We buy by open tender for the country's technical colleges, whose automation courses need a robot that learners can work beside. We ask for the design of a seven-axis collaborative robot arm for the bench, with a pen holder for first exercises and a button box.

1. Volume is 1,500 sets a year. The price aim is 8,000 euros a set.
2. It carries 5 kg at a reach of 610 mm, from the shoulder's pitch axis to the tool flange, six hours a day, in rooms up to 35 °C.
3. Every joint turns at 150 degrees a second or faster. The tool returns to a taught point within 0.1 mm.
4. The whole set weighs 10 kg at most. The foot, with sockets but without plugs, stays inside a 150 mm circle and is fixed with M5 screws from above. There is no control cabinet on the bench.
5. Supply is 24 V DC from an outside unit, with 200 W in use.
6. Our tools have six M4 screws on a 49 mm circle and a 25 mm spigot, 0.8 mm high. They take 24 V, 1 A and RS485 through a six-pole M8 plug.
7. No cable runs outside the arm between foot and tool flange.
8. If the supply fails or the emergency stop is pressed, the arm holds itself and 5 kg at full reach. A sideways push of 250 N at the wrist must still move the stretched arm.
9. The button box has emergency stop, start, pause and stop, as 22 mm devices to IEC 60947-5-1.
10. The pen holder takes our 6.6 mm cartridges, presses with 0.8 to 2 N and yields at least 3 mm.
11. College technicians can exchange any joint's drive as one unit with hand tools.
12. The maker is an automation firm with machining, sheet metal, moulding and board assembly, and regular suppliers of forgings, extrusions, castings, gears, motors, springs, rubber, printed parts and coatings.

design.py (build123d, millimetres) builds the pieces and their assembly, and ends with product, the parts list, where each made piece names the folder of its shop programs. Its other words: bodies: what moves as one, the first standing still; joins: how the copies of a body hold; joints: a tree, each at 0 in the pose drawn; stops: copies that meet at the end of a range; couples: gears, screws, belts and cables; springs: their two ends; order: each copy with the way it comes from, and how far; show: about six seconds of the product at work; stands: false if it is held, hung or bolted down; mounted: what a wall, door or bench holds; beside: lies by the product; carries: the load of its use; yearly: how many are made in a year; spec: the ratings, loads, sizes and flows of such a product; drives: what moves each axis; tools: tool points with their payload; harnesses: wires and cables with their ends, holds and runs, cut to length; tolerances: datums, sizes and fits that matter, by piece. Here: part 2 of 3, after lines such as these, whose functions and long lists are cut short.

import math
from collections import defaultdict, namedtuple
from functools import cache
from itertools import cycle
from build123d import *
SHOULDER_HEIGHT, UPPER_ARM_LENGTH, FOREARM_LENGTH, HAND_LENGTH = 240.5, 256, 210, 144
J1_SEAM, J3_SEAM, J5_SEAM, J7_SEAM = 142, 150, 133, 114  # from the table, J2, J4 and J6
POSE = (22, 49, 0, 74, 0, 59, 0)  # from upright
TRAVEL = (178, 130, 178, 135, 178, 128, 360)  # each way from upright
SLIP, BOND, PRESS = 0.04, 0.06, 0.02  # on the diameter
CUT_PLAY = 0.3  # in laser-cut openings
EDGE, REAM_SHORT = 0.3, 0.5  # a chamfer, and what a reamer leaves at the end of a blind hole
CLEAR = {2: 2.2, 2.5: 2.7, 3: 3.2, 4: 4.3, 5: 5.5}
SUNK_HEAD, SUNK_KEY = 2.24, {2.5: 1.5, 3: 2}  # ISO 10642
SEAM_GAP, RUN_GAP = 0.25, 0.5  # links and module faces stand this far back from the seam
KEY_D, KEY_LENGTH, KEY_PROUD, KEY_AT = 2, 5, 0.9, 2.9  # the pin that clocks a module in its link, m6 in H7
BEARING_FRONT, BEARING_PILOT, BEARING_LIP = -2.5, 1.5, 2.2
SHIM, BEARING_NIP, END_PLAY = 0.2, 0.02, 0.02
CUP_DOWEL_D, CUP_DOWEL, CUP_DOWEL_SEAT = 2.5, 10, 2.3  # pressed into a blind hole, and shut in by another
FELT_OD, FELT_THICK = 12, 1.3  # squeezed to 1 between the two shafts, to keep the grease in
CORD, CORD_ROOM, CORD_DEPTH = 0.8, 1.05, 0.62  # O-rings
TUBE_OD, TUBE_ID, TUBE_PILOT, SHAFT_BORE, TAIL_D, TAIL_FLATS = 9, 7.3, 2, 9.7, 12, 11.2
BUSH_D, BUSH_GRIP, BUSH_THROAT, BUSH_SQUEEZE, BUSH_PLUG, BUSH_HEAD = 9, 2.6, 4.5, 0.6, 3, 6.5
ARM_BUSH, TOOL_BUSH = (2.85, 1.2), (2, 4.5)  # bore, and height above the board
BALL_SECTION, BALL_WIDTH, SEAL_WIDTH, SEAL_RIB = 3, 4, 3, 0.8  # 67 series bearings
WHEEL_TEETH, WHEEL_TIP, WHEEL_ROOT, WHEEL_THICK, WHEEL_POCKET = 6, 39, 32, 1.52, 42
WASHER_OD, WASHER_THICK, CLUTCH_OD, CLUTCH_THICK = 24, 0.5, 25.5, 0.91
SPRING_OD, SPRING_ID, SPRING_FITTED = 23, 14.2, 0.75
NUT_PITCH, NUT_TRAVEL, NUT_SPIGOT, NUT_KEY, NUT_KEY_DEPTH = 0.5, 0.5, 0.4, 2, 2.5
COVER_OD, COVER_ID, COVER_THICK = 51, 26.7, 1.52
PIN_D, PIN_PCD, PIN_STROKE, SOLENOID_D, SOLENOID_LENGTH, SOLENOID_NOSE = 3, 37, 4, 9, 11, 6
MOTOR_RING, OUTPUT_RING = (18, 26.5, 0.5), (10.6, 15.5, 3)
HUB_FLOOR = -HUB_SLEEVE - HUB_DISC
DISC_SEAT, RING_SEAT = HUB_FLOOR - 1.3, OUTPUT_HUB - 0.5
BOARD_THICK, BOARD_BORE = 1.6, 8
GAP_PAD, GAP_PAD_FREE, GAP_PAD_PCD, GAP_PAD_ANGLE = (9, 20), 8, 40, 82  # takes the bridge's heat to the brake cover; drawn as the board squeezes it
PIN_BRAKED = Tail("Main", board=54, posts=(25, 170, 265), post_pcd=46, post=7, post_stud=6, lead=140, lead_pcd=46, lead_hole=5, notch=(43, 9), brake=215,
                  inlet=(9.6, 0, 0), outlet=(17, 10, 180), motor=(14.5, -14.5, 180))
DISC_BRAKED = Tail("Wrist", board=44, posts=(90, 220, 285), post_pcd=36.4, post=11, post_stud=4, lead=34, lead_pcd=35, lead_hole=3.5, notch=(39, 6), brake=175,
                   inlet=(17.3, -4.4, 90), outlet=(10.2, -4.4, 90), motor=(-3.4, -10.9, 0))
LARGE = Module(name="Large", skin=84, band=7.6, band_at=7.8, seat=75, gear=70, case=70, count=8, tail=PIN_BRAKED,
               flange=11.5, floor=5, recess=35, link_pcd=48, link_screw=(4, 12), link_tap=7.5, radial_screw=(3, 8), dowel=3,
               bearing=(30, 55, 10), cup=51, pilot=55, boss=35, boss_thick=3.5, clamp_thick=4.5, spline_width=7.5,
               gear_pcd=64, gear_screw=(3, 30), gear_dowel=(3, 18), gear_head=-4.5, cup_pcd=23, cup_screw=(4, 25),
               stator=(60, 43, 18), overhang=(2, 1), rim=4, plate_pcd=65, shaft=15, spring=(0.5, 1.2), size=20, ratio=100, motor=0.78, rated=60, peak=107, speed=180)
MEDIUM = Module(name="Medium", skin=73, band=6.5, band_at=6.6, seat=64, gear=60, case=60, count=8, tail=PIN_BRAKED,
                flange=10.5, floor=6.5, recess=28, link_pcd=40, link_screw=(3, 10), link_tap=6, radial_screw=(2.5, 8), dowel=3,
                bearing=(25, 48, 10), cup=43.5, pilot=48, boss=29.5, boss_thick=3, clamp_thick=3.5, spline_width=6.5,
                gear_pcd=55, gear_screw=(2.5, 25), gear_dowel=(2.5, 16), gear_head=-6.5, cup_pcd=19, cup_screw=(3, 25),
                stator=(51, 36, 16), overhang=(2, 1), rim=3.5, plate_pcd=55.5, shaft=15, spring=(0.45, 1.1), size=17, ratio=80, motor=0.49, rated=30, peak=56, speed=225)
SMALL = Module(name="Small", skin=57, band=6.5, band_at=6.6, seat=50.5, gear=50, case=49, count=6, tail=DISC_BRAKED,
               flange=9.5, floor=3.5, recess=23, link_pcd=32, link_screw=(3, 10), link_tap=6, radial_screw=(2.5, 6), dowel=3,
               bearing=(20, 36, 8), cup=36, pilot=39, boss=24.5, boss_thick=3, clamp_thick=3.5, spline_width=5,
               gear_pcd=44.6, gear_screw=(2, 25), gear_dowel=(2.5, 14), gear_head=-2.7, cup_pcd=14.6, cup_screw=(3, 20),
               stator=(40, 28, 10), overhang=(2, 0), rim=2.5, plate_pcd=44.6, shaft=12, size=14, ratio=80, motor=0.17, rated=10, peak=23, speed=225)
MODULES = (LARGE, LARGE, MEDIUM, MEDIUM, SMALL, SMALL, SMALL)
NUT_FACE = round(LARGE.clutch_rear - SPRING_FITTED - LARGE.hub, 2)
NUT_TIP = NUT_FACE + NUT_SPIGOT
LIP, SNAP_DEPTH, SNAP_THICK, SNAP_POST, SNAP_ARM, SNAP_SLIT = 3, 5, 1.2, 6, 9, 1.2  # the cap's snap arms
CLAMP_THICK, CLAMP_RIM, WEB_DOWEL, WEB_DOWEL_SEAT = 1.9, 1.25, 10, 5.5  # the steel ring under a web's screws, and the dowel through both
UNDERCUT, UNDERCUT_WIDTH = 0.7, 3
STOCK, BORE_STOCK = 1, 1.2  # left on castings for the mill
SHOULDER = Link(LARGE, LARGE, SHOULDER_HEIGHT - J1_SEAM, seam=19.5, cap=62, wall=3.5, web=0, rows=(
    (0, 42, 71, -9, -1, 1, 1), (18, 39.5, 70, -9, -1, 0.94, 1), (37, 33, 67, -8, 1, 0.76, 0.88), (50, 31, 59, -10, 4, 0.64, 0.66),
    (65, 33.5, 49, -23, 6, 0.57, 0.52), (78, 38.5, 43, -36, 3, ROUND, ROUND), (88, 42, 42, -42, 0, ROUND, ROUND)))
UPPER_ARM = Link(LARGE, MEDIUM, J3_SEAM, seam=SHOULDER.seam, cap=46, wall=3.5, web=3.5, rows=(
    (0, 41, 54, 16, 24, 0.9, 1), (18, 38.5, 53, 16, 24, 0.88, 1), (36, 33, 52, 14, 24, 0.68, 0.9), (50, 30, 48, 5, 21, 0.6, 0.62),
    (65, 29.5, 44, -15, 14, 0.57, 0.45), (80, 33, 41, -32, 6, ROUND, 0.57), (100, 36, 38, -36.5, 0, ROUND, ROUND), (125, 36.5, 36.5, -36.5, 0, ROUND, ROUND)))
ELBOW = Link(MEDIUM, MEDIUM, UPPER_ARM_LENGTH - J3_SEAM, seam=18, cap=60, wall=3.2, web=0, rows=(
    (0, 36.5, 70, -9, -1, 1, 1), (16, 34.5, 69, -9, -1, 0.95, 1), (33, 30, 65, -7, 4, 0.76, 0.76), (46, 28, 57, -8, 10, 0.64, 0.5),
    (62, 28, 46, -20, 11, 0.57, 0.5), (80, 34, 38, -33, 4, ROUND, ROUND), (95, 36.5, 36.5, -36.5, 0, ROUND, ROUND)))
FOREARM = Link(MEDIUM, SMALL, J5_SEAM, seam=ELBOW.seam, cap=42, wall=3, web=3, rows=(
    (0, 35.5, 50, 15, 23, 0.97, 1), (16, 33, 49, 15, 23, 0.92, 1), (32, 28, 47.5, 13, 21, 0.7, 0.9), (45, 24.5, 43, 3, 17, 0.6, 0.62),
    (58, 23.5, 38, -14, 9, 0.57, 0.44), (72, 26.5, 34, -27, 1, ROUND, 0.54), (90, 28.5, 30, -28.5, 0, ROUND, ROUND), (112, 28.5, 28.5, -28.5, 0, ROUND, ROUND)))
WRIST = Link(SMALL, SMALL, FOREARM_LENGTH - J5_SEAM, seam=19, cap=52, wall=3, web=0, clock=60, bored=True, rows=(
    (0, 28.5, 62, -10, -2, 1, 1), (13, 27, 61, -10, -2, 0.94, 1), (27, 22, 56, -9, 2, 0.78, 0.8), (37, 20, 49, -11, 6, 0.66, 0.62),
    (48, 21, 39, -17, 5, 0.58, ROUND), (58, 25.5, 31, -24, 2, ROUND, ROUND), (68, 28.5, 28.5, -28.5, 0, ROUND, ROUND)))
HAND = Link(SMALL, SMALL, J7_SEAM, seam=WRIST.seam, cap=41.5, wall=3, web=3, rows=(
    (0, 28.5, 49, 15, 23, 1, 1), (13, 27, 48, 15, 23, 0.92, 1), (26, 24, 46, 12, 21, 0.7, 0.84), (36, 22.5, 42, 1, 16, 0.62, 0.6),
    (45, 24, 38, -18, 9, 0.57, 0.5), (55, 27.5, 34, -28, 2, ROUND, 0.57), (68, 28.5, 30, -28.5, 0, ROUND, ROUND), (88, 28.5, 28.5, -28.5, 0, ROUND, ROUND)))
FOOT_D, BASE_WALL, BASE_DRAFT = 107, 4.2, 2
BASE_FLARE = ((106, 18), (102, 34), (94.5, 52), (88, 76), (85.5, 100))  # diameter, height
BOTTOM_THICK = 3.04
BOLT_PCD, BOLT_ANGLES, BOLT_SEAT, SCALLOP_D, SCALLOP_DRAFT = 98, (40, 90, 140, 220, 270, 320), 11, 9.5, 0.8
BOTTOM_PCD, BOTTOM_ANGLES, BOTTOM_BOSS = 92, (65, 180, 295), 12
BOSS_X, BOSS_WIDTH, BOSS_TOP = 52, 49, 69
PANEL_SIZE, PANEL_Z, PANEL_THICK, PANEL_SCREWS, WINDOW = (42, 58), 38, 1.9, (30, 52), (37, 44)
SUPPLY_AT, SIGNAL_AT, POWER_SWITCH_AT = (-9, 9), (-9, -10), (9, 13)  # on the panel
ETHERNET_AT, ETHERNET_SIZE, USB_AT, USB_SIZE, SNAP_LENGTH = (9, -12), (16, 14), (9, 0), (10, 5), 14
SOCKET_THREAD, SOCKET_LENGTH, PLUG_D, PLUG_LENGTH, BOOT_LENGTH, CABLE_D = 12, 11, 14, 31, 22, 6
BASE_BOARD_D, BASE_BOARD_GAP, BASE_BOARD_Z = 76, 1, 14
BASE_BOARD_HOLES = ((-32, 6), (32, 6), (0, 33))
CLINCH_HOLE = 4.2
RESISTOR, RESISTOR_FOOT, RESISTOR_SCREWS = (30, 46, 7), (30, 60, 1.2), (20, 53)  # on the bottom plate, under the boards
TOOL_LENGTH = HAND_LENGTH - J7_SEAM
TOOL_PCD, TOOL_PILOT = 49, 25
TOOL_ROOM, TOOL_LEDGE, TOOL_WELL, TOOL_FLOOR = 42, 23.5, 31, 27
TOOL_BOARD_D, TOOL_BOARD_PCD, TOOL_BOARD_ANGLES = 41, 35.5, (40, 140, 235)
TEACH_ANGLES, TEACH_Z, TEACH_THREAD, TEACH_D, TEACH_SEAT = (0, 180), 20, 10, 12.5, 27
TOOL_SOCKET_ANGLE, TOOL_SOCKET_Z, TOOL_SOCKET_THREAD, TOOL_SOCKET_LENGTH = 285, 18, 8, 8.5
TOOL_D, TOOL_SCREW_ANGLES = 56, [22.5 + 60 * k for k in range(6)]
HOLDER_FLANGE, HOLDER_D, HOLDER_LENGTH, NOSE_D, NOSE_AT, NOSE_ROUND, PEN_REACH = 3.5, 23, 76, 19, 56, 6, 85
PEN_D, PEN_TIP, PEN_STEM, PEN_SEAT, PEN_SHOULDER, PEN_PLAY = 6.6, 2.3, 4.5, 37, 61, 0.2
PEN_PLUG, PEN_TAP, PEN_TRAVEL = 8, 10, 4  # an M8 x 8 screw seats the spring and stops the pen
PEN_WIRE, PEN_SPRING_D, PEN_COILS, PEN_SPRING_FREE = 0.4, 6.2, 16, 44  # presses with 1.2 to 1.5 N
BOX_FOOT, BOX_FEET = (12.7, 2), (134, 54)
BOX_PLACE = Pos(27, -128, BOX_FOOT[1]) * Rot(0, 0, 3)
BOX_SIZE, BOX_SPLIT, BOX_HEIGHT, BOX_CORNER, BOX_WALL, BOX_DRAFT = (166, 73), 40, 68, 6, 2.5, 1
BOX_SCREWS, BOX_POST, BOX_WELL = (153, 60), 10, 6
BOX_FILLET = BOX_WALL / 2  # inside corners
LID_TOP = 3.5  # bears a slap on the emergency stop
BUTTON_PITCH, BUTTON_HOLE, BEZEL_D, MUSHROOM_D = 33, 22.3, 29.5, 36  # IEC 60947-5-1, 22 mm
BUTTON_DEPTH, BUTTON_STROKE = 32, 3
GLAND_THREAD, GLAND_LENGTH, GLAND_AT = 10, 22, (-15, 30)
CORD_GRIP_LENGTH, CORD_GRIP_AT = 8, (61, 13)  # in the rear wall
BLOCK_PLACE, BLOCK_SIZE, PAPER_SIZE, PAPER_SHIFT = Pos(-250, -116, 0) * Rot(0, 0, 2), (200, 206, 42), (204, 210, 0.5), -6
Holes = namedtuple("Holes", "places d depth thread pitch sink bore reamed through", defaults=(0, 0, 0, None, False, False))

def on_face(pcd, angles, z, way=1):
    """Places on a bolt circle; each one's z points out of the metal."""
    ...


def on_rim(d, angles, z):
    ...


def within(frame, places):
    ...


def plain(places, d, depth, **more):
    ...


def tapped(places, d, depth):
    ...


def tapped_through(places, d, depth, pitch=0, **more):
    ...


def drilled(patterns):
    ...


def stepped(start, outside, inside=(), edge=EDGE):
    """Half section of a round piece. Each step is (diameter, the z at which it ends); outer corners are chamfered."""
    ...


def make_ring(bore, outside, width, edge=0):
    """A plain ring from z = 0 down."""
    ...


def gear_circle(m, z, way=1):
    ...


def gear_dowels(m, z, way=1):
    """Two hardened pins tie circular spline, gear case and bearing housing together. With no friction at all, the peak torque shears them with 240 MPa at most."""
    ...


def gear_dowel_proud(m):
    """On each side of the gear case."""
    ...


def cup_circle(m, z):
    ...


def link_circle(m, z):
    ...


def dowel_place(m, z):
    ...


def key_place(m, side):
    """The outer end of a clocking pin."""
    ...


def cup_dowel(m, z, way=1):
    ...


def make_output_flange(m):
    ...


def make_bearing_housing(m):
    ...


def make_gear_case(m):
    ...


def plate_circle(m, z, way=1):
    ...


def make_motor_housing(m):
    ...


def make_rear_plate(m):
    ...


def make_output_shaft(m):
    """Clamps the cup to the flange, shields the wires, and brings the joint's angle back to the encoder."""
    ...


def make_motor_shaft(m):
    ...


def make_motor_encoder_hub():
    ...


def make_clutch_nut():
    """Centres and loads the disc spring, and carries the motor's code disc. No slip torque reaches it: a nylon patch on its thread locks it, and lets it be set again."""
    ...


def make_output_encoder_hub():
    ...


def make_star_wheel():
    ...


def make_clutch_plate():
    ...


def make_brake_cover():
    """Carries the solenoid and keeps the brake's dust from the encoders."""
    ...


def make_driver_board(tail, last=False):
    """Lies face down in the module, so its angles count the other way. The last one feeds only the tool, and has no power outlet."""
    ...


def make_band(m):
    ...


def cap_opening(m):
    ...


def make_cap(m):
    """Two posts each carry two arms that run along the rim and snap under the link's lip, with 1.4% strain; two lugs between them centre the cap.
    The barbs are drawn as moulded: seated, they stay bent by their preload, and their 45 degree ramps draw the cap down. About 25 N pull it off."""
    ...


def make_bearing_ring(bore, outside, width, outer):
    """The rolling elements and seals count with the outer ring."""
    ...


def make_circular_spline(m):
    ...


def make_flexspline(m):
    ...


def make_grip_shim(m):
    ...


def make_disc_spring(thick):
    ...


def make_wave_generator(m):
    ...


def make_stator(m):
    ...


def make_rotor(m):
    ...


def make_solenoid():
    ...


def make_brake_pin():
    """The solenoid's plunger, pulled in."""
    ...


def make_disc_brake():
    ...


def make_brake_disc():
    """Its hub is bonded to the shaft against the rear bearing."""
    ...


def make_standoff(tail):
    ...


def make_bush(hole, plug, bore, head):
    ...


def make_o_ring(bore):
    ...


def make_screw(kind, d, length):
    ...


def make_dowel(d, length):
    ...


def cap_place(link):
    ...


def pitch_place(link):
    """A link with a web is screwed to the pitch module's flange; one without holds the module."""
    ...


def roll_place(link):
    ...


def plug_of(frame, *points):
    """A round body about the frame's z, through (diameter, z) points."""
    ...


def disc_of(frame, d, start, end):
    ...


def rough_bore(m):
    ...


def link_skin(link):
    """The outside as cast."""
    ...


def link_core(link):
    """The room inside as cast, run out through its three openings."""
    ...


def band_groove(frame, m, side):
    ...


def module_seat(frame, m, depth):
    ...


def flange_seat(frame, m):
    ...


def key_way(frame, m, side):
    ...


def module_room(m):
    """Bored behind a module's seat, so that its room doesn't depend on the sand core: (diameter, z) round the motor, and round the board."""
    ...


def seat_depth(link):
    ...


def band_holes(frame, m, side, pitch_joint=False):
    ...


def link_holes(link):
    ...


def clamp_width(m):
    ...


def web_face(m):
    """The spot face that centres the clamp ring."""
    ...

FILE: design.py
@cache
def make_clamp_ring(m):
    """Spreads the screws' preload over a link's web: about 100 MPa, on A356-T6 that yields at 190."""
    with BuildPart() as ring:
        with BuildSketch():
            Circle((m.link_pcd + clamp_width(m)) / 2)
            Circle((m.link_pcd - clamp_width(m)) / 2, mode=Mode.SUBTRACT)
            with Locations(link_circle(m, 0)):
                Circle((m.link_screw[0] + CUT_PLAY) / 2, mode=Mode.SUBTRACT)
            with Locations(dowel_place(m, 0)):
                Circle((m.dowel + CUT_PLAY) / 2, mode=Mode.SUBTRACT)
        extrude(amount=CLAMP_THICK)
    return ring.part


def bored_room(frame, m):
    (motor, step), (board, end) = module_room(m)
    return plug_of(frame, (motor, 0), (motor, step), (board, step), (board, end))


@cache
def make_link(link):
    m, pitch, roll, opening = link.pitch, pitch_place(link), roll_place(link), cap_opening(link.pitch)
    with BuildPart() as casting:
        add(link_skin(link))
        add(link_core(link), mode=Mode.SUBTRACT)
        split(bisect_by=Plane(cap_place(link)), keep=Keep.BOTTOM)
        add(plug_of(cap_place(link), (opening + 2 * EDGE + 2, 1), (opening, -EDGE), (opening, -LIP), (opening + 2 * UNDERCUT, -LIP), (opening + 2 * UNDERCUT, -LIP - UNDERCUT_WIDTH)), mode=Mode.SUBTRACT)
        if link.web:
            add([flange_seat(pitch, m), disc_of(pitch, web_face(m), m.flange + link.web, m.flange + link.web + STOCK + 0.2)], mode=Mode.SUBTRACT)
            add([module_seat(roll, link.roll, seat_depth(link)), band_groove(roll, link.roll, -1), key_way(roll, link.roll, -1)], mode=Mode.SUBTRACT)
            add(bored_room(roll, link.roll), mode=Mode.SUBTRACT)
        else:
            add([module_seat(pitch, m, seat_depth(link)), band_groove(pitch, m, -1), key_way(pitch * Rot(0, 0, link.clock), m, -1)], mode=Mode.SUBTRACT)
            add([flange_seat(roll, link.roll), band_groove(roll, link.roll, 1), key_way(roll, link.roll, 1)], mode=Mode.SUBTRACT)
        if link.bored:
            add(bored_room(pitch, m), mode=Mode.SUBTRACT)
        add(drilled(link_holes(link)), mode=Mode.SUBTRACT)
    return casting.part


# ================================================================ base
J1_PLACE = Pos(0, 0, J1_SEAM) * Rot(0, 0, 180)
PANEL_PLACE = Plane((BOSS_X, 0, PANEL_Z), x_dir=(0, 1, 0), z_dir=(1, 0, 0)).location
BASE_PARTING, BASE_TOP = BOTTOM_THICK - STOCK, J1_SEAM + STOCK


def corners(size, z=0):
    return [Pos(x * size[0] / 2, y * size[1] / 2, z) for x in (-1, 1) for y in (-1, 1)]


@cache
def base_skin():
    with BuildPart() as skin:
        with BuildSketch(Plane.XZ):
            with BuildLine():
                flare = Spline((FOOT_D / 2, BASE_PARTING), *[(d / 2, z) for d, z in BASE_FLARE], (LARGE.skin / 2 - 0.1, BASE_TOP), tangents=((-0.03, 1), (-0.018, 1)))
                Polyline(flare @ 1, (0, BASE_TOP), (0, BASE_PARTING), flare @ 0)
            make_face()
        revolve()
        with BuildSketch(Plane.XY.offset(BASE_PARTING)):
            RectangleRounded(BOSS_X + STOCK + 2, BOSS_WIDTH, 1, align=(Align.MIN, Align.CENTER))
        extrude(amount=BOSS_TOP - BASE_PARTING, taper=BASE_DRAFT)
        with BuildSketch(Plane.XY.offset(BOLT_SEAT)):
            with Locations(on_face(BOLT_PCD + 8, BOLT_ANGLES, 0)):
                SlotCenterToCenter(8, SCALLOP_D)
        extrude(amount=BASE_FLARE[-1][1] + 5 - BOLT_SEAT, taper=-SCALLOP_DRAFT, mode=Mode.SUBTRACT)
    return skin.part


@cache
def base_room():
    seat, bore = J1_SEAM + LARGE.split - 1, rough_bore(LARGE) / 2
    with BuildPart() as room:
        with BuildSketch(Plane.XZ):
            with BuildLine():
                flare = Spline((FOOT_D / 2 - BASE_WALL, BASE_PARTING), *[(d / 2 - BASE_WALL, z) for d, z in BASE_FLARE], tangents=((-0.04, 1), (-0.035, 1)))
                Polyline(flare @ 1, (LARGE.seat / 2 + 0.3, seat - 5), (bore + 0.2, seat), (bore - 0.3, BASE_TOP), (0, BASE_TOP), (0, BASE_PARTING), flare @ 0)
            make_face()
        revolve()
        with Locations(on_face(BOLT_PCD, BOLT_ANGLES, BASE_PARTING)):  # ribs behind the bolts' scallops
            Cone(SCALLOP_D / 2 + 3, SCALLOP_D / 2 + 4.8, BASE_FLARE[-1][1], align=(Align.CENTER, Align.CENTER, Align.MIN), mode=Mode.SUBTRACT)
        with Locations(on_face(BOTTOM_PCD + 5, BOTTOM_ANGLES, BASE_PARTING)):
            Cone(BOTTOM_BOSS / 2, BOTTOM_BOSS / 2 + 1.5, BASE_FLARE[-2][1], align=(Align.CENTER, Align.CENTER, Align.MIN), mode=Mode.SUBTRACT)
    return room.part


@cache
def base_window():
    with BuildPart() as window:
        with BuildSketch(Plane(PANEL_PLACE).offset(5)):
            RectangleRounded(WINDOW[0] + 0.3, WINDOW[1] + 0.3, 3)
        extrude(amount=-25, taper=BASE_DRAFT)
    return window.part


def base_holes():
    return [plain(on_face(BOLT_PCD, BOLT_ANGLES, BOTTOM_THICK, -1), CLEAR[5], BOLT_SEAT - BOTTOM_THICK + 0.1), tapped(on_face(BOTTOM_PCD, BOTTOM_ANGLES, BOTTOM_THICK, -1), 3, 6),
            tapped(within(PANEL_PLACE, corners(PANEL_SCREWS)), 2.5, 4.8), band_holes(J1_PLACE, LARGE, -1)]


@cache
def make_base():
    with BuildPart() as base:
        add(base_skin())
        add([base_room(), base_window()], mode=Mode.SUBTRACT)
        split(bisect_by=Plane.XY.offset(BOTTOM_THICK))
        with BuildSketch(Plane(PANEL_PLACE)):
            Rectangle(2 * BOSS_WIDTH, 2 * PANEL_Z)
        extrude(amount=5, mode=Mode.SUBTRACT)
        rim = base.faces().filter_by(Plane.YZ).sort_by(Axis.X)[-1].outer_wire()
        chamfer(rim.edges().sort_by(Axis.Z)[1:], EDGE)
        add([module_seat(J1_PLACE, LARGE, -LARGE.split + 8), band_groove(J1_PLACE, LARGE, -1), key_way(J1_PLACE, LARGE, -1)], mode=Mode.SUBTRACT)
        add(drilled(base_holes()), mode=Mode.SUBTRACT)
    return base.part


def board_posts():
    """Three under the controller board, then three under the power board."""
    return [Pos(side * x, side * y) for side in (1, -1) for x, y in BASE_BOARD_HOLES]


def bottom_plate_holes():
    return [plain(on_face(BOTTOM_PCD, BOTTOM_ANGLES, 0, -1), CLEAR[3], BOTTOM_THICK, sink=SUNK_HEAD * 3), plain(within(Pos(0, 0, BOTTOM_THICK), board_posts()), CLINCH_HOLE, BOTTOM_THICK),
            tapped_through(corners(RESISTOR_SCREWS, BOTTOM_THICK), 3, BOTTOM_THICK)]


@cache
def make_bottom_plate():
    with BuildPart() as plate:
        with BuildSketch():
            Circle(FOOT_D / 2)
            split(bisect_by=Plane.YZ.offset(BOSS_X), keep=Keep.BOTTOM)
            with Locations(on_face(BOLT_PCD + 8, BOLT_ANGLES, 0)):
                SlotCenterToCenter(8, CLEAR[5], mode=Mode.SUBTRACT)
        extrude(amount=BOTTOM_THICK)
        add(drilled(bottom_plate_holes()), mode=Mode.SUBTRACT)
    return plate.part


@cache
def make_panel():
    with BuildPart() as panel:
        with BuildSketch():
            RectangleRounded(*PANEL_SIZE, 3)
            with Locations(SUPPLY_AT, SIGNAL_AT, POWER_SWITCH_AT):
                Circle((SOCKET_THREAD + CUT_PLAY) / 2, mode=Mode.SUBTRACT)
            for at, (width, height) in ((ETHERNET_AT, ETHERNET_SIZE), (USB_AT, USB_SIZE)):
                with Locations(at):
                    Rectangle(width + CUT_PLAY, height + CUT_PLAY, mode=Mode.SUBTRACT)
            with Locations(corners(PANEL_SCREWS)):
                Circle(CLEAR[2.5] / 2, mode=Mode.SUBTRACT)
        extrude(amount=PANEL_THICK)
    return panel.part


@cache
def make_base_board():
    """The outline that the controller board and the power board share."""
    with BuildPart() as board:
        with BuildSketch() as outline:
            Circle(BASE_BOARD_D / 2)
            split(bisect_by=Plane.XZ.offset(-BASE_BOARD_GAP), keep=Keep.BOTTOM)
            with Locations(*BASE_BOARD_HOLES):
                Circle(CLEAR[3] / 2, mode=Mode.SUBTRACT)
        extrude(outline.sketch, BOARD_THICK)
    return board.part


@cache
def make_braking_resistor():
    with BuildPart() as resistor:
        for size in (RESISTOR, RESISTOR_FOOT):
            Box(*size, align=(Align.CENTER, Align.CENTER, Align.MIN))
        with Locations(corners(RESISTOR_SCREWS)):
            Hole(CLEAR[3] / 2)
    return resistor.part


@cache
def make_standoff_bush():
    with BuildPart() as bush:
        revolve(stepped(0, [(CLINCH_HOLE, BASE_BOARD_Z)], [(3, BASE_BOARD_Z)], 0))
    return bush.part


@cache
def make_round_socket():
    with BuildPart() as socket:
        revolve(stepped(-SOCKET_LENGTH, [(SOCKET_THREAD, 0), (16, 2), (SOCKET_THREAD, 9)], [(0, 2), (8.5, 9)]))
    return socket.part


@cache
def make_round_plug():
    with BuildPart() as plug:
        revolve(stepped(3, [(PLUG_D, 16), (PLUG_D - 3, 19), (PLUG_D - 1, PLUG_LENGTH)], [(SOCKET_THREAD, 9), (0, PLUG_LENGTH)], 0.6))
    return plug.part


@cache
def make_plug_boot():
    with BuildPart() as boot:
        with Locations((0, 0, PLUG_LENGTH)):
            Cone(PLUG_D / 2 - 0.8, CABLE_D / 2 + 1, BOOT_LENGTH, align=(Align.CENTER, Align.CENTER, Align.MIN))
    return boot.part


@cache
def make_nut(d, across, thick):
    with BuildPart() as nut:
        with BuildSketch():
            RegularPolygon(across / 2, 6, major_radius=False)
            Circle(d / 2, mode=Mode.SUBTRACT)
        extrude(amount=-thick)
    return nut.part


@cache
def make_power_switch():
    with BuildPart() as switch:
        revolve(stepped(-SOCKET_LENGTH, [(SOCKET_THREAD, 0), (14, 1.5), (9, 3)]))
    return switch.part


@cache
def make_snap_socket(size, mouth):
    with BuildPart() as socket:
        Box(*size, SNAP_LENGTH, align=(Align.CENTER, Align.CENTER, Align.MAX))
        Box(size[0] + 1.6, size[1] + 1.6, 1, align=(Align.CENTER, Align.CENTER, Align.MIN))
        with BuildSketch(Plane.XZ):
            Polygon((size[0] / 2 + 0.7, -PANEL_THICK), (-size[0] / 2 - 0.7, -PANEL_THICK), (-size[0] / 2, -6), (size[0] / 2, -6), align=None)
        extrude(amount=size[1] / 4, both=True)
        Box(*mouth, 22, mode=Mode.SUBTRACT)
    return socket.part


# ================================================================ tool end
def teach_places():
    return on_rim(2 * TEACH_SEAT, TEACH_ANGLES, TEACH_Z)


def tool_socket_place():
    return on_rim(2 * TEACH_SEAT, [TOOL_SOCKET_ANGLE], TOOL_SOCKET_Z)[0]


def tool_end_holes():
    spot, wall = TOOL_D / 2 - TEACH_SEAT, (TOOL_D - TOOL_ROOM) / 2 + 1
    return [tapped(on_face(TOOL_PCD, TOOL_SCREW_ANGLES, TOOL_LENGTH), 4, 7.6), tapped(on_face(TOOL_BOARD_PCD, TOOL_BOARD_ANGLES, TOOL_LEDGE, -1), 2, 4),
            Holes([p * Pos(0, 0, spot) for p in teach_places()], TEACH_THREAD, wall + 2.6, wall + 1.3, 0.75, bore=(TEACH_D + 0.5, spot)),
            Holes([tool_socket_place() * Pos(0, 0, spot)], TOOL_SOCKET_THREAD, wall + 1, wall, 0.5, bore=(TOOL_SOCKET_THREAD + 2.5, spot)), band_holes(Location(), SMALL, 1)]


@cache
def make_tool_end():
    m = SMALL
    with BuildPart() as end:
        revolve(stepped(SEAM_GAP, [(m.skin, m.band_at + m.band / 2 + 1.5), (TOOL_D, TOOL_LENGTH)],
                        [(m.seat, m.flange), (TOOL_ROOM, TOOL_LEDGE), (TOOL_WELL, TOOL_FLOOR), (0, TOOL_LENGTH - 1), (TOOL_PILOT, TOOL_LENGTH)]))
        add([band_groove(Location(), m, 1), key_way(Location(), m, 1)], mode=Mode.SUBTRACT)
        add(drilled(tool_end_holes()), mode=Mode.SUBTRACT)
    return end.part


@cache
def make_tool_board():
    with BuildPart() as board:
        with BuildSketch():
            Circle(TOOL_BOARD_D / 2)
            with Locations(on_face(TOOL_BOARD_PCD, [-a for a in TOOL_BOARD_ANGLES], 0)):
                Circle(CLEAR[2] / 2, mode=Mode.SUBTRACT)
        extrude(amount=BOARD_THICK)
    return board.part


@cache
def make_teach_button():
    with BuildPart() as button:
        revolve(stepped(TOOL_ROOM / 2 - TEACH_SEAT, [(TEACH_THREAD, 0), (TEACH_D, 1.5)]))
        add(Pos(0, 0, 1.5) * make_teach_light(), mode=Mode.SUBTRACT)
    return button.part


def make_teach_light():
    return make_ring(5, TEACH_D - 1.5, 1)


@cache
def make_tool_socket():
    with BuildPart() as socket:
        revolve(stepped(TOOL_ROOM / 2 - TEACH_SEAT, [(TOOL_SOCKET_THREAD, 0), (TOOL_SOCKET_THREAD + 2, 2.5), (TOOL_SOCKET_THREAD, TOOL_SOCKET_LENGTH)], [(0, 3), (5.6, TOOL_SOCKET_LENGTH)]))
    return socket.part


def pen_holder_holes():
    return [plain(on_face(TOOL_PCD, TOOL_SCREW_ANGLES, HOLDER_FLANGE), CLEAR[4], HOLDER_FLANGE)]


@cache
def make_pen_holder():
    with BuildPart() as holder:
        with BuildSketch(Plane.XZ) as nose:
            with Locations((0, NOSE_AT)):
                Rectangle(NOSE_D / 2, HOLDER_LENGTH - NOSE_AT, align=Align.MIN)
            fillet(nose.vertices().sort_by(Axis((0, 0, 0), (1, 1, 0)))[-1], NOSE_ROUND)
        revolve()
        revolve(stepped(-0.8, [(TOOL_PILOT - 0.1, 0), (TOOL_D + 1, HOLDER_FLANGE), (HOLDER_D, NOSE_AT)]))
        revolve(stepped(-1, [(PEN_PLUG, PEN_TAP), (PEN_D + PEN_PLAY, PEN_SHOULDER), (PEN_TIP + PEN_PLAY / 2, HOLDER_LENGTH)], edge=0), mode=Mode.SUBTRACT)
        add(drilled(pen_holder_holes()), mode=Mode.SUBTRACT)
    return holder.part


@cache
def make_pen():
    return plug_of(Location(), (PEN_STEM, PEN_PLUG + PEN_TRAVEL), (PEN_STEM, PEN_SEAT), (PEN_D, PEN_SEAT), (PEN_D, PEN_SHOULDER), (PEN_TIP, PEN_SHOULDER), (PEN_TIP, PEN_REACH - 3), (0.7, PEN_REACH))


@cache
def make_pen_spring():
    with BuildPart() as spring:
        revolve(stepped(0, [(PEN_SPRING_D, PEN_SEAT - PEN_PLUG)], [(PEN_SPRING_D - 2 * PEN_WIRE, PEN_SEAT - PEN_PLUG)], 0))
    return spring.part


# ================================================================ button box: each half has z = 0 on its rim
def box_lean(depth):
    return depth * math.tan(math.radians(BOX_DRAFT))


@cache
def box_outside(depth):
    with BuildPart() as outside:
        with BuildSketch():
            RectangleRounded(*BOX_SIZE, BOX_CORNER)
        extrude(amount=depth, taper=BOX_DRAFT)
        fillet(outside.edges().group_by(Axis.Z)[-1], 1.5)
    return outside.part


@cache
def box_room(depth, floor=BOX_WALL):
    with BuildPart() as room:
        with BuildSketch():
            Rectangle(*[size - 2 * BOX_WALL for size in BOX_SIZE])
        extrude(amount=depth - floor, taper=BOX_DRAFT)
        with BuildSketch():
            with Locations(corners([size + BOX_POST for size in BOX_SCREWS])):
                RectangleRounded(2 * BOX_POST, 2 * BOX_POST, BOX_POST / 2)
        extrude(amount=depth, taper=-BOX_DRAFT, mode=Mode.SUBTRACT)
        upright = room.edges().filter_by(lambda edge: abs(edge.tangent_at().Z) > 0.5)
        on_walls = [edge for axis in (Axis.X, Axis.Y) for end in (0, -1) for edge in upright.group_by(axis, tol_digits=2)[end]]
        fillet([*on_walls, *room.faces().sort_by(Axis.Z)[-1].edges()], BOX_FILLET)
    return room.part


def box_wells(depth, floor):
    return [plug_of(place, (BOX_WELL, floor), (BOX_WELL + box_lean(depth - floor) * 1.2, depth)) for place in corners(BOX_SCREWS)]


def button_places():
    return [Pos(BUTTON_PITCH * (k - 1.5), 0, BOX_HEIGHT - BOX_SPLIT) for k in range(4)]


def gland_places():
    """In the rear wall, and in the right one."""
    return [Rot(0, 0, angle) * Pos(size / 2 - box_lean(BOX_SPLIT - z), side * along, BOX_SPLIT - z) * Rot(0, 90 - BOX_DRAFT, 0)
            for angle, side, size, (along, z) in ((-90, 1, BOX_SIZE[1], CORD_GRIP_AT), (0, -1, BOX_SIZE[0], GLAND_AT))]


def box_holes():
    return [plain(gland_places(), GLAND_THREAD + 0.2, BOX_WALL + 0.2)]


def box_pins():
    """Pilot holes for the lid's screws."""
    return [plug_of(place, (2.4, -1), (2.25, 9)) for place in corners(BOX_SCREWS)]


@cache
def box_moulding():
    with BuildPart() as box:
        add(box_outside(BOX_SPLIT))
        add([plug_of(place, (5.6, -1), (5.8, 0)) for place in corners(BOX_SCREWS)])  # spigots that locate the lid
        add([box_room(BOX_SPLIT), *box_wells(BOX_SPLIT, 9), *box_pins()], mode=Mode.SUBTRACT)
    return box.part


@cache
def make_box():
    with BuildPart() as box:
        add(box_moulding())
        add(drilled(box_holes()), mode=Mode.SUBTRACT)
    return box.part


def lid_pins():
    return [plug_of(place, (6.1, 0), (5.9, 1.2), (3.3, 1.2), (3.2, 5)) for place in corners(BOX_SCREWS)]


@cache
def make_box_lid():
    depth = BOX_HEIGHT - BOX_SPLIT
    with BuildPart() as lid:
        add(box_outside(depth))
        add([box_room(depth, LID_TOP), *box_wells(depth, 5), *lid_pins()], mode=Mode.SUBTRACT)
        with Locations(button_places()):
            Hole(BUTTON_HOLE / 2, LID_TOP)
    return lid.part


@cache
def make_switch_body():
    with BuildPart() as body:
        revolve(stepped(-BUTTON_DEPTH, [(20, -12), (22, 0), (BEZEL_D - 1.5, 6)], [(0, -8), (14.2, -7 + BUTTON_STROKE), (10.2, 1), (22.2, 6)]))
    return body.part


@cache
def make_bezel():
    with BuildPart() as bezel:
        revolve(stepped(6, [(BEZEL_D, 12)], [(24.2, 12)], 0.8))
    return bezel.part


PLUNGER = [(14, -7 + BUTTON_STROKE), (10, 1 + BUTTON_STROKE), (22, 6.5 + BUTTON_STROKE)]


@cache
def make_button_cap():
    with BuildPart() as cap:
        revolve(stepped(-8 + BUTTON_STROKE, [*PLUNGER, (24, 12.5)]))
    return cap.part


@cache
def make_mushroom():
    with BuildPart() as head:
        revolve(stepped(-8 + BUTTON_STROKE, [*PLUNGER, (24, 18), (MUSHROOM_D, 26)], edge=0))
        fillet(head.edges().group_by(Axis.Z)[-1], 4)
    return head.part


@cache
def make_gland(length):
    with BuildPart() as gland:
        revolve(stepped(-7, [(GLAND_THREAD, 0.45 * length), (12.5, length)], edge=0))
        fillet(gland.edges().group_by(Axis.Z)[-1], 2.5)
        with BuildSketch():
            RegularPolygon(6.5, 6, major_radius=False)
        extrude(amount=3)
        Hole(CABLE_D / 2)
    return gland.part


@cache
def make_slab(size):
    with BuildPart() as slab:
        Box(*size, align=(Align.CENTER, Align.CENTER, Align.MIN))
    return slab.part


# ================================================================ parts list
PIECES, SHAPES, PLACES = {}, {}, defaultdict(list)
BODIES, JOINS, ORDER = defaultdict(list), [], []
WHITE, BLACK, BARE = "#e9e5dc paint", "#0b0b0d plastic", "aluminium"


def made(name, maker, *sizes, material, finish=BARE, **more):
    PIECES[name], SHAPES[name] = {"folder": name.lower().replace(" ", "_"), "material": material, "finish": finish, **more}, lambda: maker(*sizes)


def bought(name, maker, *sizes, sold_as, material="steel C45", finish="steel", **more):
    PIECES[name], SHAPES[name] = {"bought": sold_as, "material": material, "finish": finish, **more}, lambda: maker(*sizes)


def standard(name, sold_as, maker, *sizes):
    PIECES[name], SHAPES[name] = {"bought": sold_as}, lambda: maker(*sizes)
    return name


def cap_screw(d, length):
    return standard(f"Cap screw M{d}x{length}", f"ISO4762 M{d}x{length}", make_screw, "ISO4762", d, length)


def sunk_screw(d, length):
    return standard(f"Countersunk screw M{d}x{length}", f"ISO10642 M{d}x{length}", make_screw, "ISO10642", d, length)


def thread(male, d, pitch, start, end):
    return {"male": male, "d": d, "pitch": pitch, "from": [0, 0, start], "to": [0, 0, end]}


def bearing(name, sizes, sold_as, grams):
    for outer, ring in enumerate(("inner ring", "outer ring")):
        bought(f"{name} {ring}", make_bearing_ring, *sizes, outer, sold_as=sold_as, material="bearing steel 100Cr6", grams=round(grams * (0.3, 0.7)[outer], 1))


def shim(name, bore, outside):
    bought(name, make_ring, bore, outside, SHIM, sold_as=f"shim ring {bore:g} x {outside:g}, picked from 0.1 to 0.4 in steps of 0.01", material="spring steel", grams=round(outside / 200, 2))


def ball_bearing(m):
    return f"Bearing {6701 if m.shaft == 12 else 6702}"

# Grams of output bearing, circular spline, flexspline, wave generator, stator, rotor and grip shim.
# Reducers, motors and brakes are built to the maker's order, with this arm's bores, bolt circles, widths and torques
# So is the medium output bearing, with the RB3010's rollers on a 36 mm circle: 7.2 kN and 130 N m static, against 30 N m at rest and 78 at J2's peak.
for m, grams in ((LARGE, (120, 112, 41, 80, 185, 88, 0.6)), (MEDIUM, (95, 76, 27, 48, 125, 58, 0.4)), (SMALL, (40, 41, 17, 24, 54, 23, 0.2))):
    n = m.name
    made(f"{n} output flange", make_output_flange, m, material="aluminium 7075-T6")
    made(f"{n} bearing housing", make_bearing_housing, m, material="aluminium 7075-T6")
    made(f"{n} gear case", make_gear_case, m, material="aluminium 6061-T6")
    made(f"{n} motor housing", make_motor_housing, m, material="aluminium 6061-T6")
    made(f"{n} rear plate", make_rear_plate, m, material="aluminium 6061-T6")
    made(f"{n} output shaft", make_output_shaft, m, material="alloy steel 42CrMo4", finish="blackened steel")
    made(f"{n} motor shaft", make_motor_shaft, m, material="alloy steel 42CrMo4", finish="steel",
         threads=[thread(True, TAIL_D, NUT_PITCH, m.shaft_end, m.hub + NUT_TIP + NUT_TRAVEL)] * (m.tail is PIN_BRAKED))
    made(f"{n} clamp ring", make_clamp_ring, m, material="stainless spring steel 301", finish="stainless steel")
    made(f"{n} band", make_band, m, material="silicone", finish="black rubber")
    made(f"{n} cap", make_cap, m, material="ABS", finish=BLACK)
    bearing(f"{n} output bearing", m.bearing, ("crossed roller bearing" + " RB{0}{2:02d}UU" * (m is not MEDIUM) + ", {0} x {1} x {2}, sealed").format(*m.bearing), grams[0])
    shim(f"{n} outer ring shim", m.bearing_od - 2 * BEARING_LIP, m.bearing_od - 0.2)
    shim(f"{n} inner ring shim", m.bearing_id + 0.2, m.bearing_id + 2 * BEARING_LIP)
    reducer = f"strain wave reducer set, short cup, size {m.size}, {m.ratio}:1, {m.rated} N m"
    bought(f"{n} circular spline", make_circular_spline, m, sold_as=reducer, grams=grams[1])
    bought(f"{n} flexspline", make_flexspline, m, sold_as=reducer, grams=grams[2])
    bought(f"{n} wave generator", make_wave_generator, m, sold_as=reducer, grams=grams[3])
    bought(f"{n} gear dowel", make_dowel, *m.gear_dowel, sold_as="hardened dowel pin ISO 8734, {} m6 x {}".format(*m.gear_dowel), material="bearing steel 100Cr6")
    bought(f"{n} grip shim", make_grip_shim, m, sold_as=f"diamond-coated friction shim for a size {m.size} cup, friction 0.5", material="spring steel", grams=grams[6])
    motor = f"frameless brushless motor {m.stator[0]} x {m.stator[2]}, 24 V, {m.motor} N m, 3000 rpm"
    bought(f"{n} stator", make_stator, m, sold_as=motor, finish="copper", grams=grams[4])
    bought(f"{n} rotor", make_rotor, m, sold_as=motor, grams=grams[5])
    bought(f"{n} O-ring", make_o_ring, m.pilot, sold_as=f"ORING {m.pilot}x{CORD}", material="rubber NBR", finish="black rubber")
    bearing(ball_bearing(m), (m.shaft, m.ball_od, BALL_WIDTH), f"ball {ball_bearing(m).lower()}-ZZ, {m.shaft} x {m.ball_od} x {BALL_WIDTH}", 3.4)
    bought(f"Shaft seal {m.shaft}", make_ring, m.shaft, m.ball_od, SEAL_WIDTH, EDGE, sold_as=f"lip seal G {m.shaft}x{m.ball_od}x{SEAL_WIDTH}", material="rubber NBR", finish="green rubber", grams=0.8)
    shim(f"Bearing shim {m.ball_od}", m.ball_od - 2.5, m.ball_od - 0.2)
for tail in (PIN_BRAKED, DISC_BRAKED):
    made(f"{tail.name} driver board", make_driver_board, tail, material="FR4", finish="green plastic")
    bought(f"Standoff M2x{tail.post}", make_standoff, tail, sold_as=f"hexagon spacer, male and female, M2 x {tail.post}", material="brass C360", finish="brass", grams=0.7,
           threads=[thread(True, 2, 0.4, 0, -tail.post_stud), thread(False, 2, 0.4, tail.post, tail.post - 5)])
    bought(f"Lead sleeve {tail.lead_hole}", make_ring, tail.lead_hole - 0.8, tail.lead_hole - BOND, 4.5 if tail is DISC_BRAKED else 7.5,
           sold_as=f"nylon insulating sleeve for a {tail.lead_hole} mm hole", material="PA6", finish="white plastic", grams=0.05)
made("Hand driver board", make_driver_board, DISC_BRAKED, True, material="FR4", finish="green plastic")
made("Clutch nut", make_clutch_nut, material="aluminium 7075-T6", threads=[thread(False, TAIL_D, NUT_PITCH, NUT_TIP, HUB_FLOOR)])
made("Clutch plate", make_clutch_plate, material="stainless spring steel 301", finish="stainless steel")
made("Motor encoder hub", make_motor_encoder_hub, material="aluminium 7075-T6")
made("Output encoder hub", make_output_encoder_hub, material="aluminium 7075-T6")
made("Star wheel", make_star_wheel, material="stainless steel 304", finish="stainless steel")
made("Brake cover", make_brake_cover, material="stainless steel 304", finish="stainless steel")
bought("Thermal pad", make_slab, (*GAP_PAD, PIN_BRAKED.post), sold_as="soft insulating thermal gap pad {} x {} x {}, 6 W/m K, low bleed, adhesive on one side".format(*GAP_PAD, GAP_PAD_FREE),
       material="silicone", finish="#8d939b rubber", grams=5)
bought("Motor encoder ring", make_ring, *MOTOR_RING, sold_as="reflective code disc {} x {} x {}, 875 lines and index".format(*MOTOR_RING), material="aluminium 5052-H32", finish="chrome", grams=0.4)
bought("Output encoder ring", make_ring, *OUTPUT_RING, sold_as="encoder magnet ring {} x {} x {}, N42SH, diametral".format(*OUTPUT_RING), finish="nickel", grams=2.3)
bought("Friction washer", make_ring, TAIL_D + 0.2, WASHER_OD, WASHER_THICK, sold_as=f"bronze thrust washer {TAIL_D} x {WASHER_OD} x {WASHER_THICK}", material="phosphor bronze", finish="bronze", grams=1.5)
DISC_SPRINGS = {LARGE: "Disc spring", MEDIUM: "Medium disc spring"}
for m, name in DISC_SPRINGS.items():
    bought(name, make_disc_spring, m.spring[0], sold_as=f"clutch disc spring {SPRING_OD} x {SPRING_ID} x {m.spring[0]}, {m.spring[1]} free, fitted at {SPRING_FITTED}",
           material="spring steel", finish="blackened steel", grams=1)
bought("Felt seal", make_ring, TUBE_OD, FELT_OD, FELT_THICK, sold_as="oiled felt washer 9 x 12 x 1.3", material="felt", finish="white felt", grams=0.03)
SOLENOID = "tubular pull solenoid with return spring and hardened 3 mm plunger, 24 V 1.5 W, 4 mm stroke"
bought("Brake solenoid", make_solenoid, sold_as=SOLENOID, grams=4, threads=[thread(True, SOLENOID_NOSE, 0.5, 0, COVER_THICK)])
bought("Brake pin", make_brake_pin, sold_as=SOLENOID, grams=0.7)
DISC_BRAKE = "flat spring-applied brake, 24 V 3 W, 0.2 N m"
bought("Disc brake", make_disc_brake, sold_as=DISC_BRAKE, finish="blackened steel", grams=25)
bought("Brake disc", make_brake_disc, sold_as=DISC_BRAKE, grams=3)
BUSH_NAMES = {ARM_BUSH: ("Cable bush", "Board bush"), TOOL_BUSH: ("Fine cable bush", "Fine board bush")}
for (bore, head), names in BUSH_NAMES.items():
    for name, hole, plug, height in zip(names, (TUBE_ID, BOARD_BORE), (BUSH_PLUG, BOARD_THICK), (BUSH_HEAD, head)):
        bought(name, make_bush, hole, plug, bore, height, sold_as=f"slit strain relief bush, {bore} bore, for a {hole} mm hole", material="silicone", finish="black rubber", grams=round(0.06 * (plug + height), 1))
standard("Board screw", "ISO7045 M2x5", make_screw, "ISO7045", 2, 5)
standard(f"Dowel 3x{WEB_DOWEL}", f"ISO2338 3x{WEB_DOWEL}", make_dowel, 3, WEB_DOWEL)
standard("Clocking pin", f"ISO2338 {KEY_D}x{KEY_LENGTH}", make_dowel, KEY_D, KEY_LENGTH)
standard("Cup dowel", f"ISO2338 {CUP_DOWEL_D}x{CUP_DOWEL}", make_dowel, CUP_DOWEL_D, CUP_DOWEL)

LINKS = {"Shoulder": SHOULDER, "Upper arm": UPPER_ARM, "Elbow": ELBOW, "Forearm": FOREARM, "Wrist": WRIST, "Hand": HAND}
for name, link in LINKS.items():  # the grade is A356-T6, solution treated and aged at the foundry
    made(f"{name} housing", make_link, link, material="aluminium A356", finish=WHITE)
made("Base", make_base, material="aluminium A356", finish=WHITE)
made("Bottom plate", make_bottom_plate, material="aluminium 5052-H32")
made("Connector panel", make_panel, material="aluminium 5052-H32")
made("Controller board", make_base_board, material="FR4", finish="green plastic")
made("Power board", make_base_board, material="FR4", finish="green plastic")
standard("Clinch standoff", f"STANDOFF M3x{BASE_BOARD_Z}", make_standoff_bush)
bought("Braking resistor", make_braking_resistor, sold_as="flat aluminium-cased wire-wound braking resistor with leads, 3.9 ohm, 50 W, five times that for 5 s, with a thermal cut-out that opens at 90 C",
       material="aluminium 6063-T6", finish=BARE, grams=29)
standard("Resistor screw", "ISO7045 M3x4", make_screw, "ISO7045", 3, 4)
SOCKET_THREADS = [thread(True, SOCKET_THREAD, 1, 0, -SOCKET_LENGTH), thread(True, SOCKET_THREAD, 1, 2, 9)]
for name, rating in (("Supply", "M12 power, 2 poles, 63 V 16 A"), ("Signal", "M12, 8 poles, 30 V 2 A")):
    bought(f"{name} socket", make_round_socket, sold_as=f"panel connector {rating}, with leads", material="brass C360", finish="nickel", grams=12, threads=SOCKET_THREADS)
    bought(f"{name} plug", make_round_plug, sold_as=f"cable plug {rating}", material="brass C360", finish="chrome", grams=18, threads=[thread(False, SOCKET_THREAD, 1, 3, 9)])
    bought(f"{name} plug boot", make_plug_boot, sold_as=f"cable plug {rating}", material="PVC", finish=BLACK, grams=2)
bought("Power switch", make_power_switch, sold_as="latching push switch, 12 mm, 36 V 2 A, with leads", material="PA6", finish=BLACK, grams=5, threads=SOCKET_THREADS[:1])
bought("Panel nut", make_nut, SOCKET_THREAD, 14, 2.5, sold_as="panel nut M12 x 1", material="brass C360", finish="nickel", grams=1.2, threads=[thread(False, SOCKET_THREAD, 1, 0, -2.5)])
bought("Ethernet socket", make_snap_socket, ETHERNET_SIZE, (11.9, 8.3), sold_as="snap-in RJ45 socket with magnetics and leads", material="PA6", finish=BLACK, grams=4)
bought("USB socket", make_snap_socket, USB_SIZE, (8.4, 2.6), sold_as="snap-in USB-C socket with leads, and 5.1k from each CC pin to ground", material="PA6", finish=BLACK, grams=2)

made("Tool end", make_tool_end, material="aluminium 6061-T6")
made("Tool board", make_tool_board, material="FR4", finish="green plastic")
made("Pen holder", make_pen_holder, material="acetal (POM)", finish=BLACK)
TEACH = "sealed short push button with light ring and leads, 10 mm, 3.3 V 5 mA"
bought("Teach button", make_teach_button, sold_as=TEACH, material="stainless steel 304", finish="stainless steel", grams=3, threads=[thread(True, TEACH_THREAD, 0.75, 0, TOOL_ROOM / 2 - TEACH_SEAT)])
bought("Teach light", make_teach_light, sold_as=TEACH, material="PC", finish="#35b4ff plastic", grams=0.1)
bought("Tool socket", make_tool_socket, sold_as="panel connector M8, 6 poles, 30 V 1.5 A, with leads", material="brass C360", finish="blackened steel", grams=5, threads=[thread(True, TOOL_SOCKET_THREAD, 0.5, 0, TOOL_ROOM / 2 - TEACH_SEAT)])
bought("Pen", make_pen, sold_as="ball pen cartridge 6.6 x 73", material="stainless steel 304", finish="stainless steel", grams=4)
made("Pen spring", make_pen_spring, material="stainless steel 304", finish="stainless steel")
standard("Holder screw", "ISO7380 M4x10", make_screw, "ISO7380", 4, 10)
standard("Pen plug", f"ISO4026 M{PEN_PLUG}x{PEN_PLUG}", make_screw, "ISO4026", PEN_PLUG, PEN_PLUG)

made("Box", make_box, material="ABS", finish=BLACK)
made("Box lid", make_box_lid, material="ABS", finish="#d9d0bf plastic")
BUTTONS = {"Pause": "#b8682c", "Start": "#1d4a36", "Stop": "#6e1c26"}
for kind, sold_as in (("Emergency", "emergency stop, 22 mm, latching, twist to release, 2 NC, 24 V 3 A"), ("Button", "flush push button, 22 mm, spring return, 1 NO, 24 V 3 A")):
    bought(f"{kind} switch", make_switch_body, sold_as=sold_as, material="PA6", finish=BLACK, grams=22, threads=[thread(True, 22, 1, 0, -12)])
    bought(f"{kind} bezel", make_bezel, sold_as=sold_as, material="zinc", finish="chrome", grams=8)
for name, colour in BUTTONS.items():
    bought(f"{name} button", make_button_cap, sold_as=PIECES["Button switch"]["bought"], material="PC", finish=f"{colour} plastic", grams=2)
bought("Emergency mushroom", make_mushroom, sold_as=PIECES["Emergency switch"]["bought"], material="PC", finish="#d41410 plastic", grams=8)
bought("Button nut", make_nut, 22, 26, 4, sold_as="panel nut M22 x 1", material="PA6", finish=BLACK, grams=1, threads=[thread(False, 22, 1, 0, -4)])
for name, length in (("Cord grip", CORD_GRIP_LENGTH), ("Gland", GLAND_LENGTH)):
    bought(name, make_gland, length, sold_as=f"cable gland M10 x 1 for 4 to 6 mm, {length} high", material="PA6", finish=BLACK, grams=3, threads=[thread(True, GLAND_THREAD, 1, 0, -7)])
bought("Gland nut", make_nut, GLAND_THREAD, 13, 3, sold_as="lock nut M10 x 1", material="PA6", finish=BLACK, grams=0.3, threads=[thread(False, GLAND_THREAD, 1, 0, -3)])
bought("Gland stopper", make_dowel, CABLE_D + 4 * PRESS, 12, sold_as="sealing pin 6 x 12 for an unused gland", material="PA6", finish=BLACK, grams=0.4)
bought("Box foot", make_ring, 0, *BOX_FOOT, 0.6, sold_as="self-adhesive rubber foot {} x {}".format(*BOX_FOOT), material="rubber", finish="black rubber", grams=0.3)
standard("Lid screw", "TAPPING 2.9x13", make_screw, "TAPPING", 2.9, 13)
bought("Writing block", make_slab, BLOCK_SIZE, sold_as="block of rigid foam", material="PS", finish="#efe8d6 plastic", grams=60, prop=True)
bought("Paper", make_slab, PAPER_SIZE, sold_as="drawing paper", material="card", finish="#dcdcea paint", grams=15, prop=True)


# ================================================================ places, joins and order of assembly
FLIP = Rot(180, 0, 0)
BODY_NAMES = ["base", *(name.lower() for name in LINKS), "tool"]


def point(frame, *local):
    return [round(v, 4) for v in (frame * Pos(*local)).position]


def way(frame, *local):
    return [round(v, 6) for v in (frame * Pos(*local)).position - frame.position]


def link_frames():
    """Each link's place; then each joint's fixed frame and the frame of its output, turned by the pose."""
    frames, fixed, turned = [], [J1_PLACE], []
    axis = Pos(0, 0, 0)
    for k, (length, pair) in enumerate(((SHOULDER_HEIGHT, (SHOULDER, UPPER_ARM)), (UPPER_ARM_LENGTH, (ELBOW, FOREARM)), (FOREARM_LENGTH, (WRIST, HAND)))):
        axis *= Rot(0, 0, POSE[2 * k]) * Pos(0, 0, length)
        holder = axis * Rot(0, 180, 0)
        axis *= Rot(0, -POSE[2 * k + 1], 0)
        driven = axis * Rot(0, 0, 180)
        frames += [holder, driven]
        fixed += [holder * pitch_place(pair[0]) * Rot(0, 0, pair[0].clock), driven * roll_place(pair[1])]
        turned += [holder * roll_place(pair[0]), driven * pitch_place(pair[1])]
    return frames, fixed, turned + [fixed[-1] * Rot(0, 0, POSE[-1])]


FRAMES, FIXED, TURNED = link_frames()
TOOL, FLANGE = TURNED[-1], TURNED[-1] * Pos(0, 0, TOOL_LENGTH)
BOX, LID = BOX_PLACE * Pos(0, 0, BOX_SPLIT) * FLIP, BOX_PLACE * Pos(0, 0, BOX_SPLIT)
PANEL_FACE = PANEL_PLACE * Pos(0, 0, PANEL_THICK)


class Bench:
    """A run of assembly steps: the main line, or a group that is built aside."""

    def __init__(self, name=None):
        self.name, self.steps = name, [] if name else ORDER

    @staticmethod
    def place(piece, body, place):
        PLACES[piece].append(place)
        BODIES[body].append(f"{piece}-{len(PLACES[piece])}")
        return BODIES[body][-1]

    def step(self, copies, place, side, travel, **more):
        self.steps.append({"put": copies, **({"from": way(place, 0, 0, side), "travel": travel} if self.steps and side else {}), **more})
        return copies

    def put(self, piece, body, place, side=1, travel=80, join=None, **more):
        """One copy, brought along its own z."""
        copy, = self.step([self.place(piece, body, place)], place, side, travel, **more)
        if join:
            JOINS.append([copy, *join])
        return copy

    def put_all(self, piece, body, places, side=1, travel=40):
        return self.step([self.place(piece, body, place) for place in places], places[0], side, travel)

    def put_each(self, piece, body, places):
        return [self.put(piece, body, place, travel=12) for place in places]

    def put_unit(self, parts, place, side=1, travel=80):
        return self.step([self.place(piece, body, place) for piece, body in parts], place, side, travel)

    def close(self):
        ORDER.append({"group": self.name, "steps": self.steps})
        return [f"@{self.name}"]


def build_module(k):
    """Joint k + 1 on the bench: motor, gear, output bearing, brake, encoders and driver."""
    m, fixed, turned, axis = MODULES[k], FIXED[k], TURNED[k], f"J{k + 1}"
    n, case, output, rotor = m.name, BODY_NAMES[k], BODY_NAMES[k + 1], f"{axis} rotor"

    def at(z):
        return fixed * Pos(0, 0, z)

    def rings(name, inner_body):
        return (f"{name} inner ring", inner_body), (f"{name} outer ring", case)

    spindle = Bench(f"{axis} spindle")
    shaft = spindle.put(f"{n} motor shaft", rotor, fixed)
    magnets = spindle.put(f"{n} rotor", rotor, fixed, -1, join=(shaft, "glue"))
    for z, side in ((m.ball_front, 1), (m.ball_rear, -1)):  # pressed on by their inner rings, with the shaft's other end on the anvil
        inner, _ = spindle.put_unit(rings(ball_bearing(m), rotor), at(z), side)
        JOINS.append([inner, shaft, "press"])

    unit = Bench(f"{axis} module")
    housing = unit.put(f"{n} motor housing", case, fixed)
    unit.put(f"Shaft seal {m.shaft}", case, at(m.seal_front), join=(housing, "press"))
    stator = unit.put(f"{n} stator", case, fixed, -1, join=(housing, "glue"))
    unit.step(spindle.close(), fixed, -1, 60)
    unit.put(f"Bearing shim {m.ball_od}", case, at(m.ball_end), -1)
    plate = unit.put(f"{n} rear plate", case, fixed, -1)
    unit.put_all(cap_screw(2, 10 if m.tail is PIN_BRAKED else 6), case, within(fixed, plate_circle(m, m.plate_rear, -1)))
    cam = unit.put(f"{n} wave generator", rotor, fixed, join=(shaft, "press"))
    if m.tail is PIN_BRAKED:  # the clutch is set while the wave generator can still be held
        unit.put("Clutch plate", rotor, at(m.shaft_step - CLUTCH_THICK), -1)
        unit.put("Friction washer", rotor, at(m.wheel + WASHER_THICK), -1)
        wheel = unit.put("Star wheel", f"{axis} star wheel", at(m.wheel - WHEEL_THICK) * Rot(0, 0, m.tail.brake - 180 / WHEEL_TEETH), -1)
        washer = unit.put("Friction washer", rotor, at(m.wheel - WHEEL_THICK), -1)
        unit.put("Clutch plate", rotor, at(m.clutch_rear), -1)
        unit.put(DISC_SPRINGS[m], rotor, at(m.hub + NUT_FACE), -1)
        hub = unit.put("Clutch nut", rotor, at(m.hub), -1)
    unit.put(f"{n} O-ring", case, at(m.housing_front - CORD_DEPTH / 2))
    unit.put(f"{n} circular spline", case, fixed)
    unit.put("Felt seal", output, at(m.spline_front + FELT_THICK))
    tube = unit.put(f"{n} output shaft", output, turned)
    unit.put("Cup dowel", output, turned * cup_dowel(m, m.boss_rear - CUP_DOWEL_SEAT + REAM_SHORT)[0], join=(tube, "press"))
    cup = unit.put(f"{n} flexspline", output, turned)
    unit.put(f"{n} O-ring", case, at(m.case_rear + CORD_DEPTH / 2))
    gear_case = unit.put(f"{n} gear case", case, fixed)
    JOINS.extend([pin, gear_case, "press"] for pin in unit.put_all(f"{n} gear dowel", case, within(fixed, gear_dowels(m, m.case_rear - gear_dowel_proud(m)))))
    unit.put_unit(rings(f"{n} output bearing", output), at(BEARING_FRONT))
    unit.put(f"{n} outer ring shim", case, at(BEARING_FRONT + SHIM))
    unit.put(f"{n} inner ring shim", output, at(BEARING_FRONT + SHIM))
    front = unit.put(f"{n} bearing housing", case, fixed)
    unit.put_all(cap_screw(*m.gear_screw), case, within(fixed, gear_circle(m, m.gear_head)))
    unit.put(f"{n} grip shim", output, turned * Pos(0, 0, m.cup_front))
    flange = unit.put(f"{n} output flange", output, turned)
    unit.put_all(cap_screw(*m.cup_screw), output, within(turned, cup_circle(m, m.floor)))
    unit.put("Clocking pin", case, fixed * key_place(m, -1) * FLIP, -1, 12, join=(front, "press"))
    if k % 2:
        unit.put(f"Dowel 3x{WEB_DOWEL}", output, turned * dowel_place(m, m.flange - WEB_DOWEL_SEAT)[0], join=(flange, "press"))
    else:
        unit.put("Clocking pin", output, turned * key_place(m, 1) * FLIP, -1, 12, join=(flange, "press"))
    if m.tail is PIN_BRAKED:
        slipping = [{"name": f"{axis} star wheel", "on": rotor, "moves": f"{axis} star wheel", "at": point(fixed, 0, 0, m.wheel), "holds_by": [washer, wheel]}]
        cover = unit.put("Brake cover", case, at(m.post_foot), -1)
        brake, pin = unit.put_unit((("Brake solenoid", case), ("Brake pin", f"{axis} brake pin")), fixed * on_face(PIN_PCD, [PIN_BRAKED.brake], m.post_foot)[0], -1)
        slide(f"{axis} brake pin", case, PLACES["Brake pin"][-1], 1, PIN_STROKE, [pin, brake])
    else:
        brake, disc = unit.put_unit((("Disc brake", case), ("Brake disc", rotor)), at(m.plate_rear), -1)
        JOINS.append([disc, shaft, "glue"])
        hub = unit.put("Motor encoder hub", rotor, at(m.hub), -1, join=(shaft, "glue"))
        slipping = []
    sleeve = on_face(m.lead_pcd, [m.tail.lead], m.housing_rear if m.tail is PIN_BRAKED else m.plate_front)[0]
    unit.put(f"Lead sleeve {m.tail.lead_hole}", case, fixed * sleeve, -1, join=(plate, "glue"))
    unit.put_all(f"Standoff M2x{m.tail.post}", case, within(fixed, on_face(m.tail.post_pcd, m.tail.posts, m.post_foot, -1)))
    unit.put("Motor encoder ring", rotor, at(m.hub + DISC_SEAT), -1, join=(hub, "glue"))
    hub = unit.put("Output encoder hub", output, at(m.hub), -1, join=(tube, "glue"))
    unit.put("Output encoder ring", output, at(m.hub + RING_SEAT), -1, join=(hub, "glue"))
    if m.tail is PIN_BRAKED:
        unit.put("Thermal pad", case, fixed * on_face(GAP_PAD_PCD, [GAP_PAD_ANGLE], m.post_foot, -1)[0], join=(cover, "glue"))
    board = unit.put(f"{m.tail.name} driver board" if k < 6 else "Hand driver board", case, at(m.board) * FLIP)
    last = unit.put_all("Board screw", case, within(fixed, on_face(m.tail.post_pcd, m.tail.posts, m.board - BOARD_THICK, -1)))[-1]
    if k % 2 == 0:
        grip_lead(unit, k, flange, board)

    hinge = {"type": "hinge", "on": case, "at": point(fixed, 0, 0, BEARING_FRONT), "axis": way(fixed, 0, 0, 1)}
    JOINTS.insert(k, {"name": axis, **hinge, "moves": output, "range": [-TRAVEL[k] - POSE[k], TRAVEL[k] - POSE[k]]})
    JOINTS.append({"name": rotor, **hinge, "moves": rotor, "at": point(fixed, 0, 0, m.stack_front)})
    JOINTS.extend({**hinge, **joint} for joint in slipping)
    COUPLES.append({"follows": rotor, "drive": axis, "ratio": -m.ratio, "between": [cam, cup], "unit": True})
    DRIVES.append({"joint": axis, "by": [stator, magnets], "rated": m.rated, "peak": m.peak, "speed": m.speed, "brake": True})
    return Built(unit.close(), flange, board, stator, brake, last)
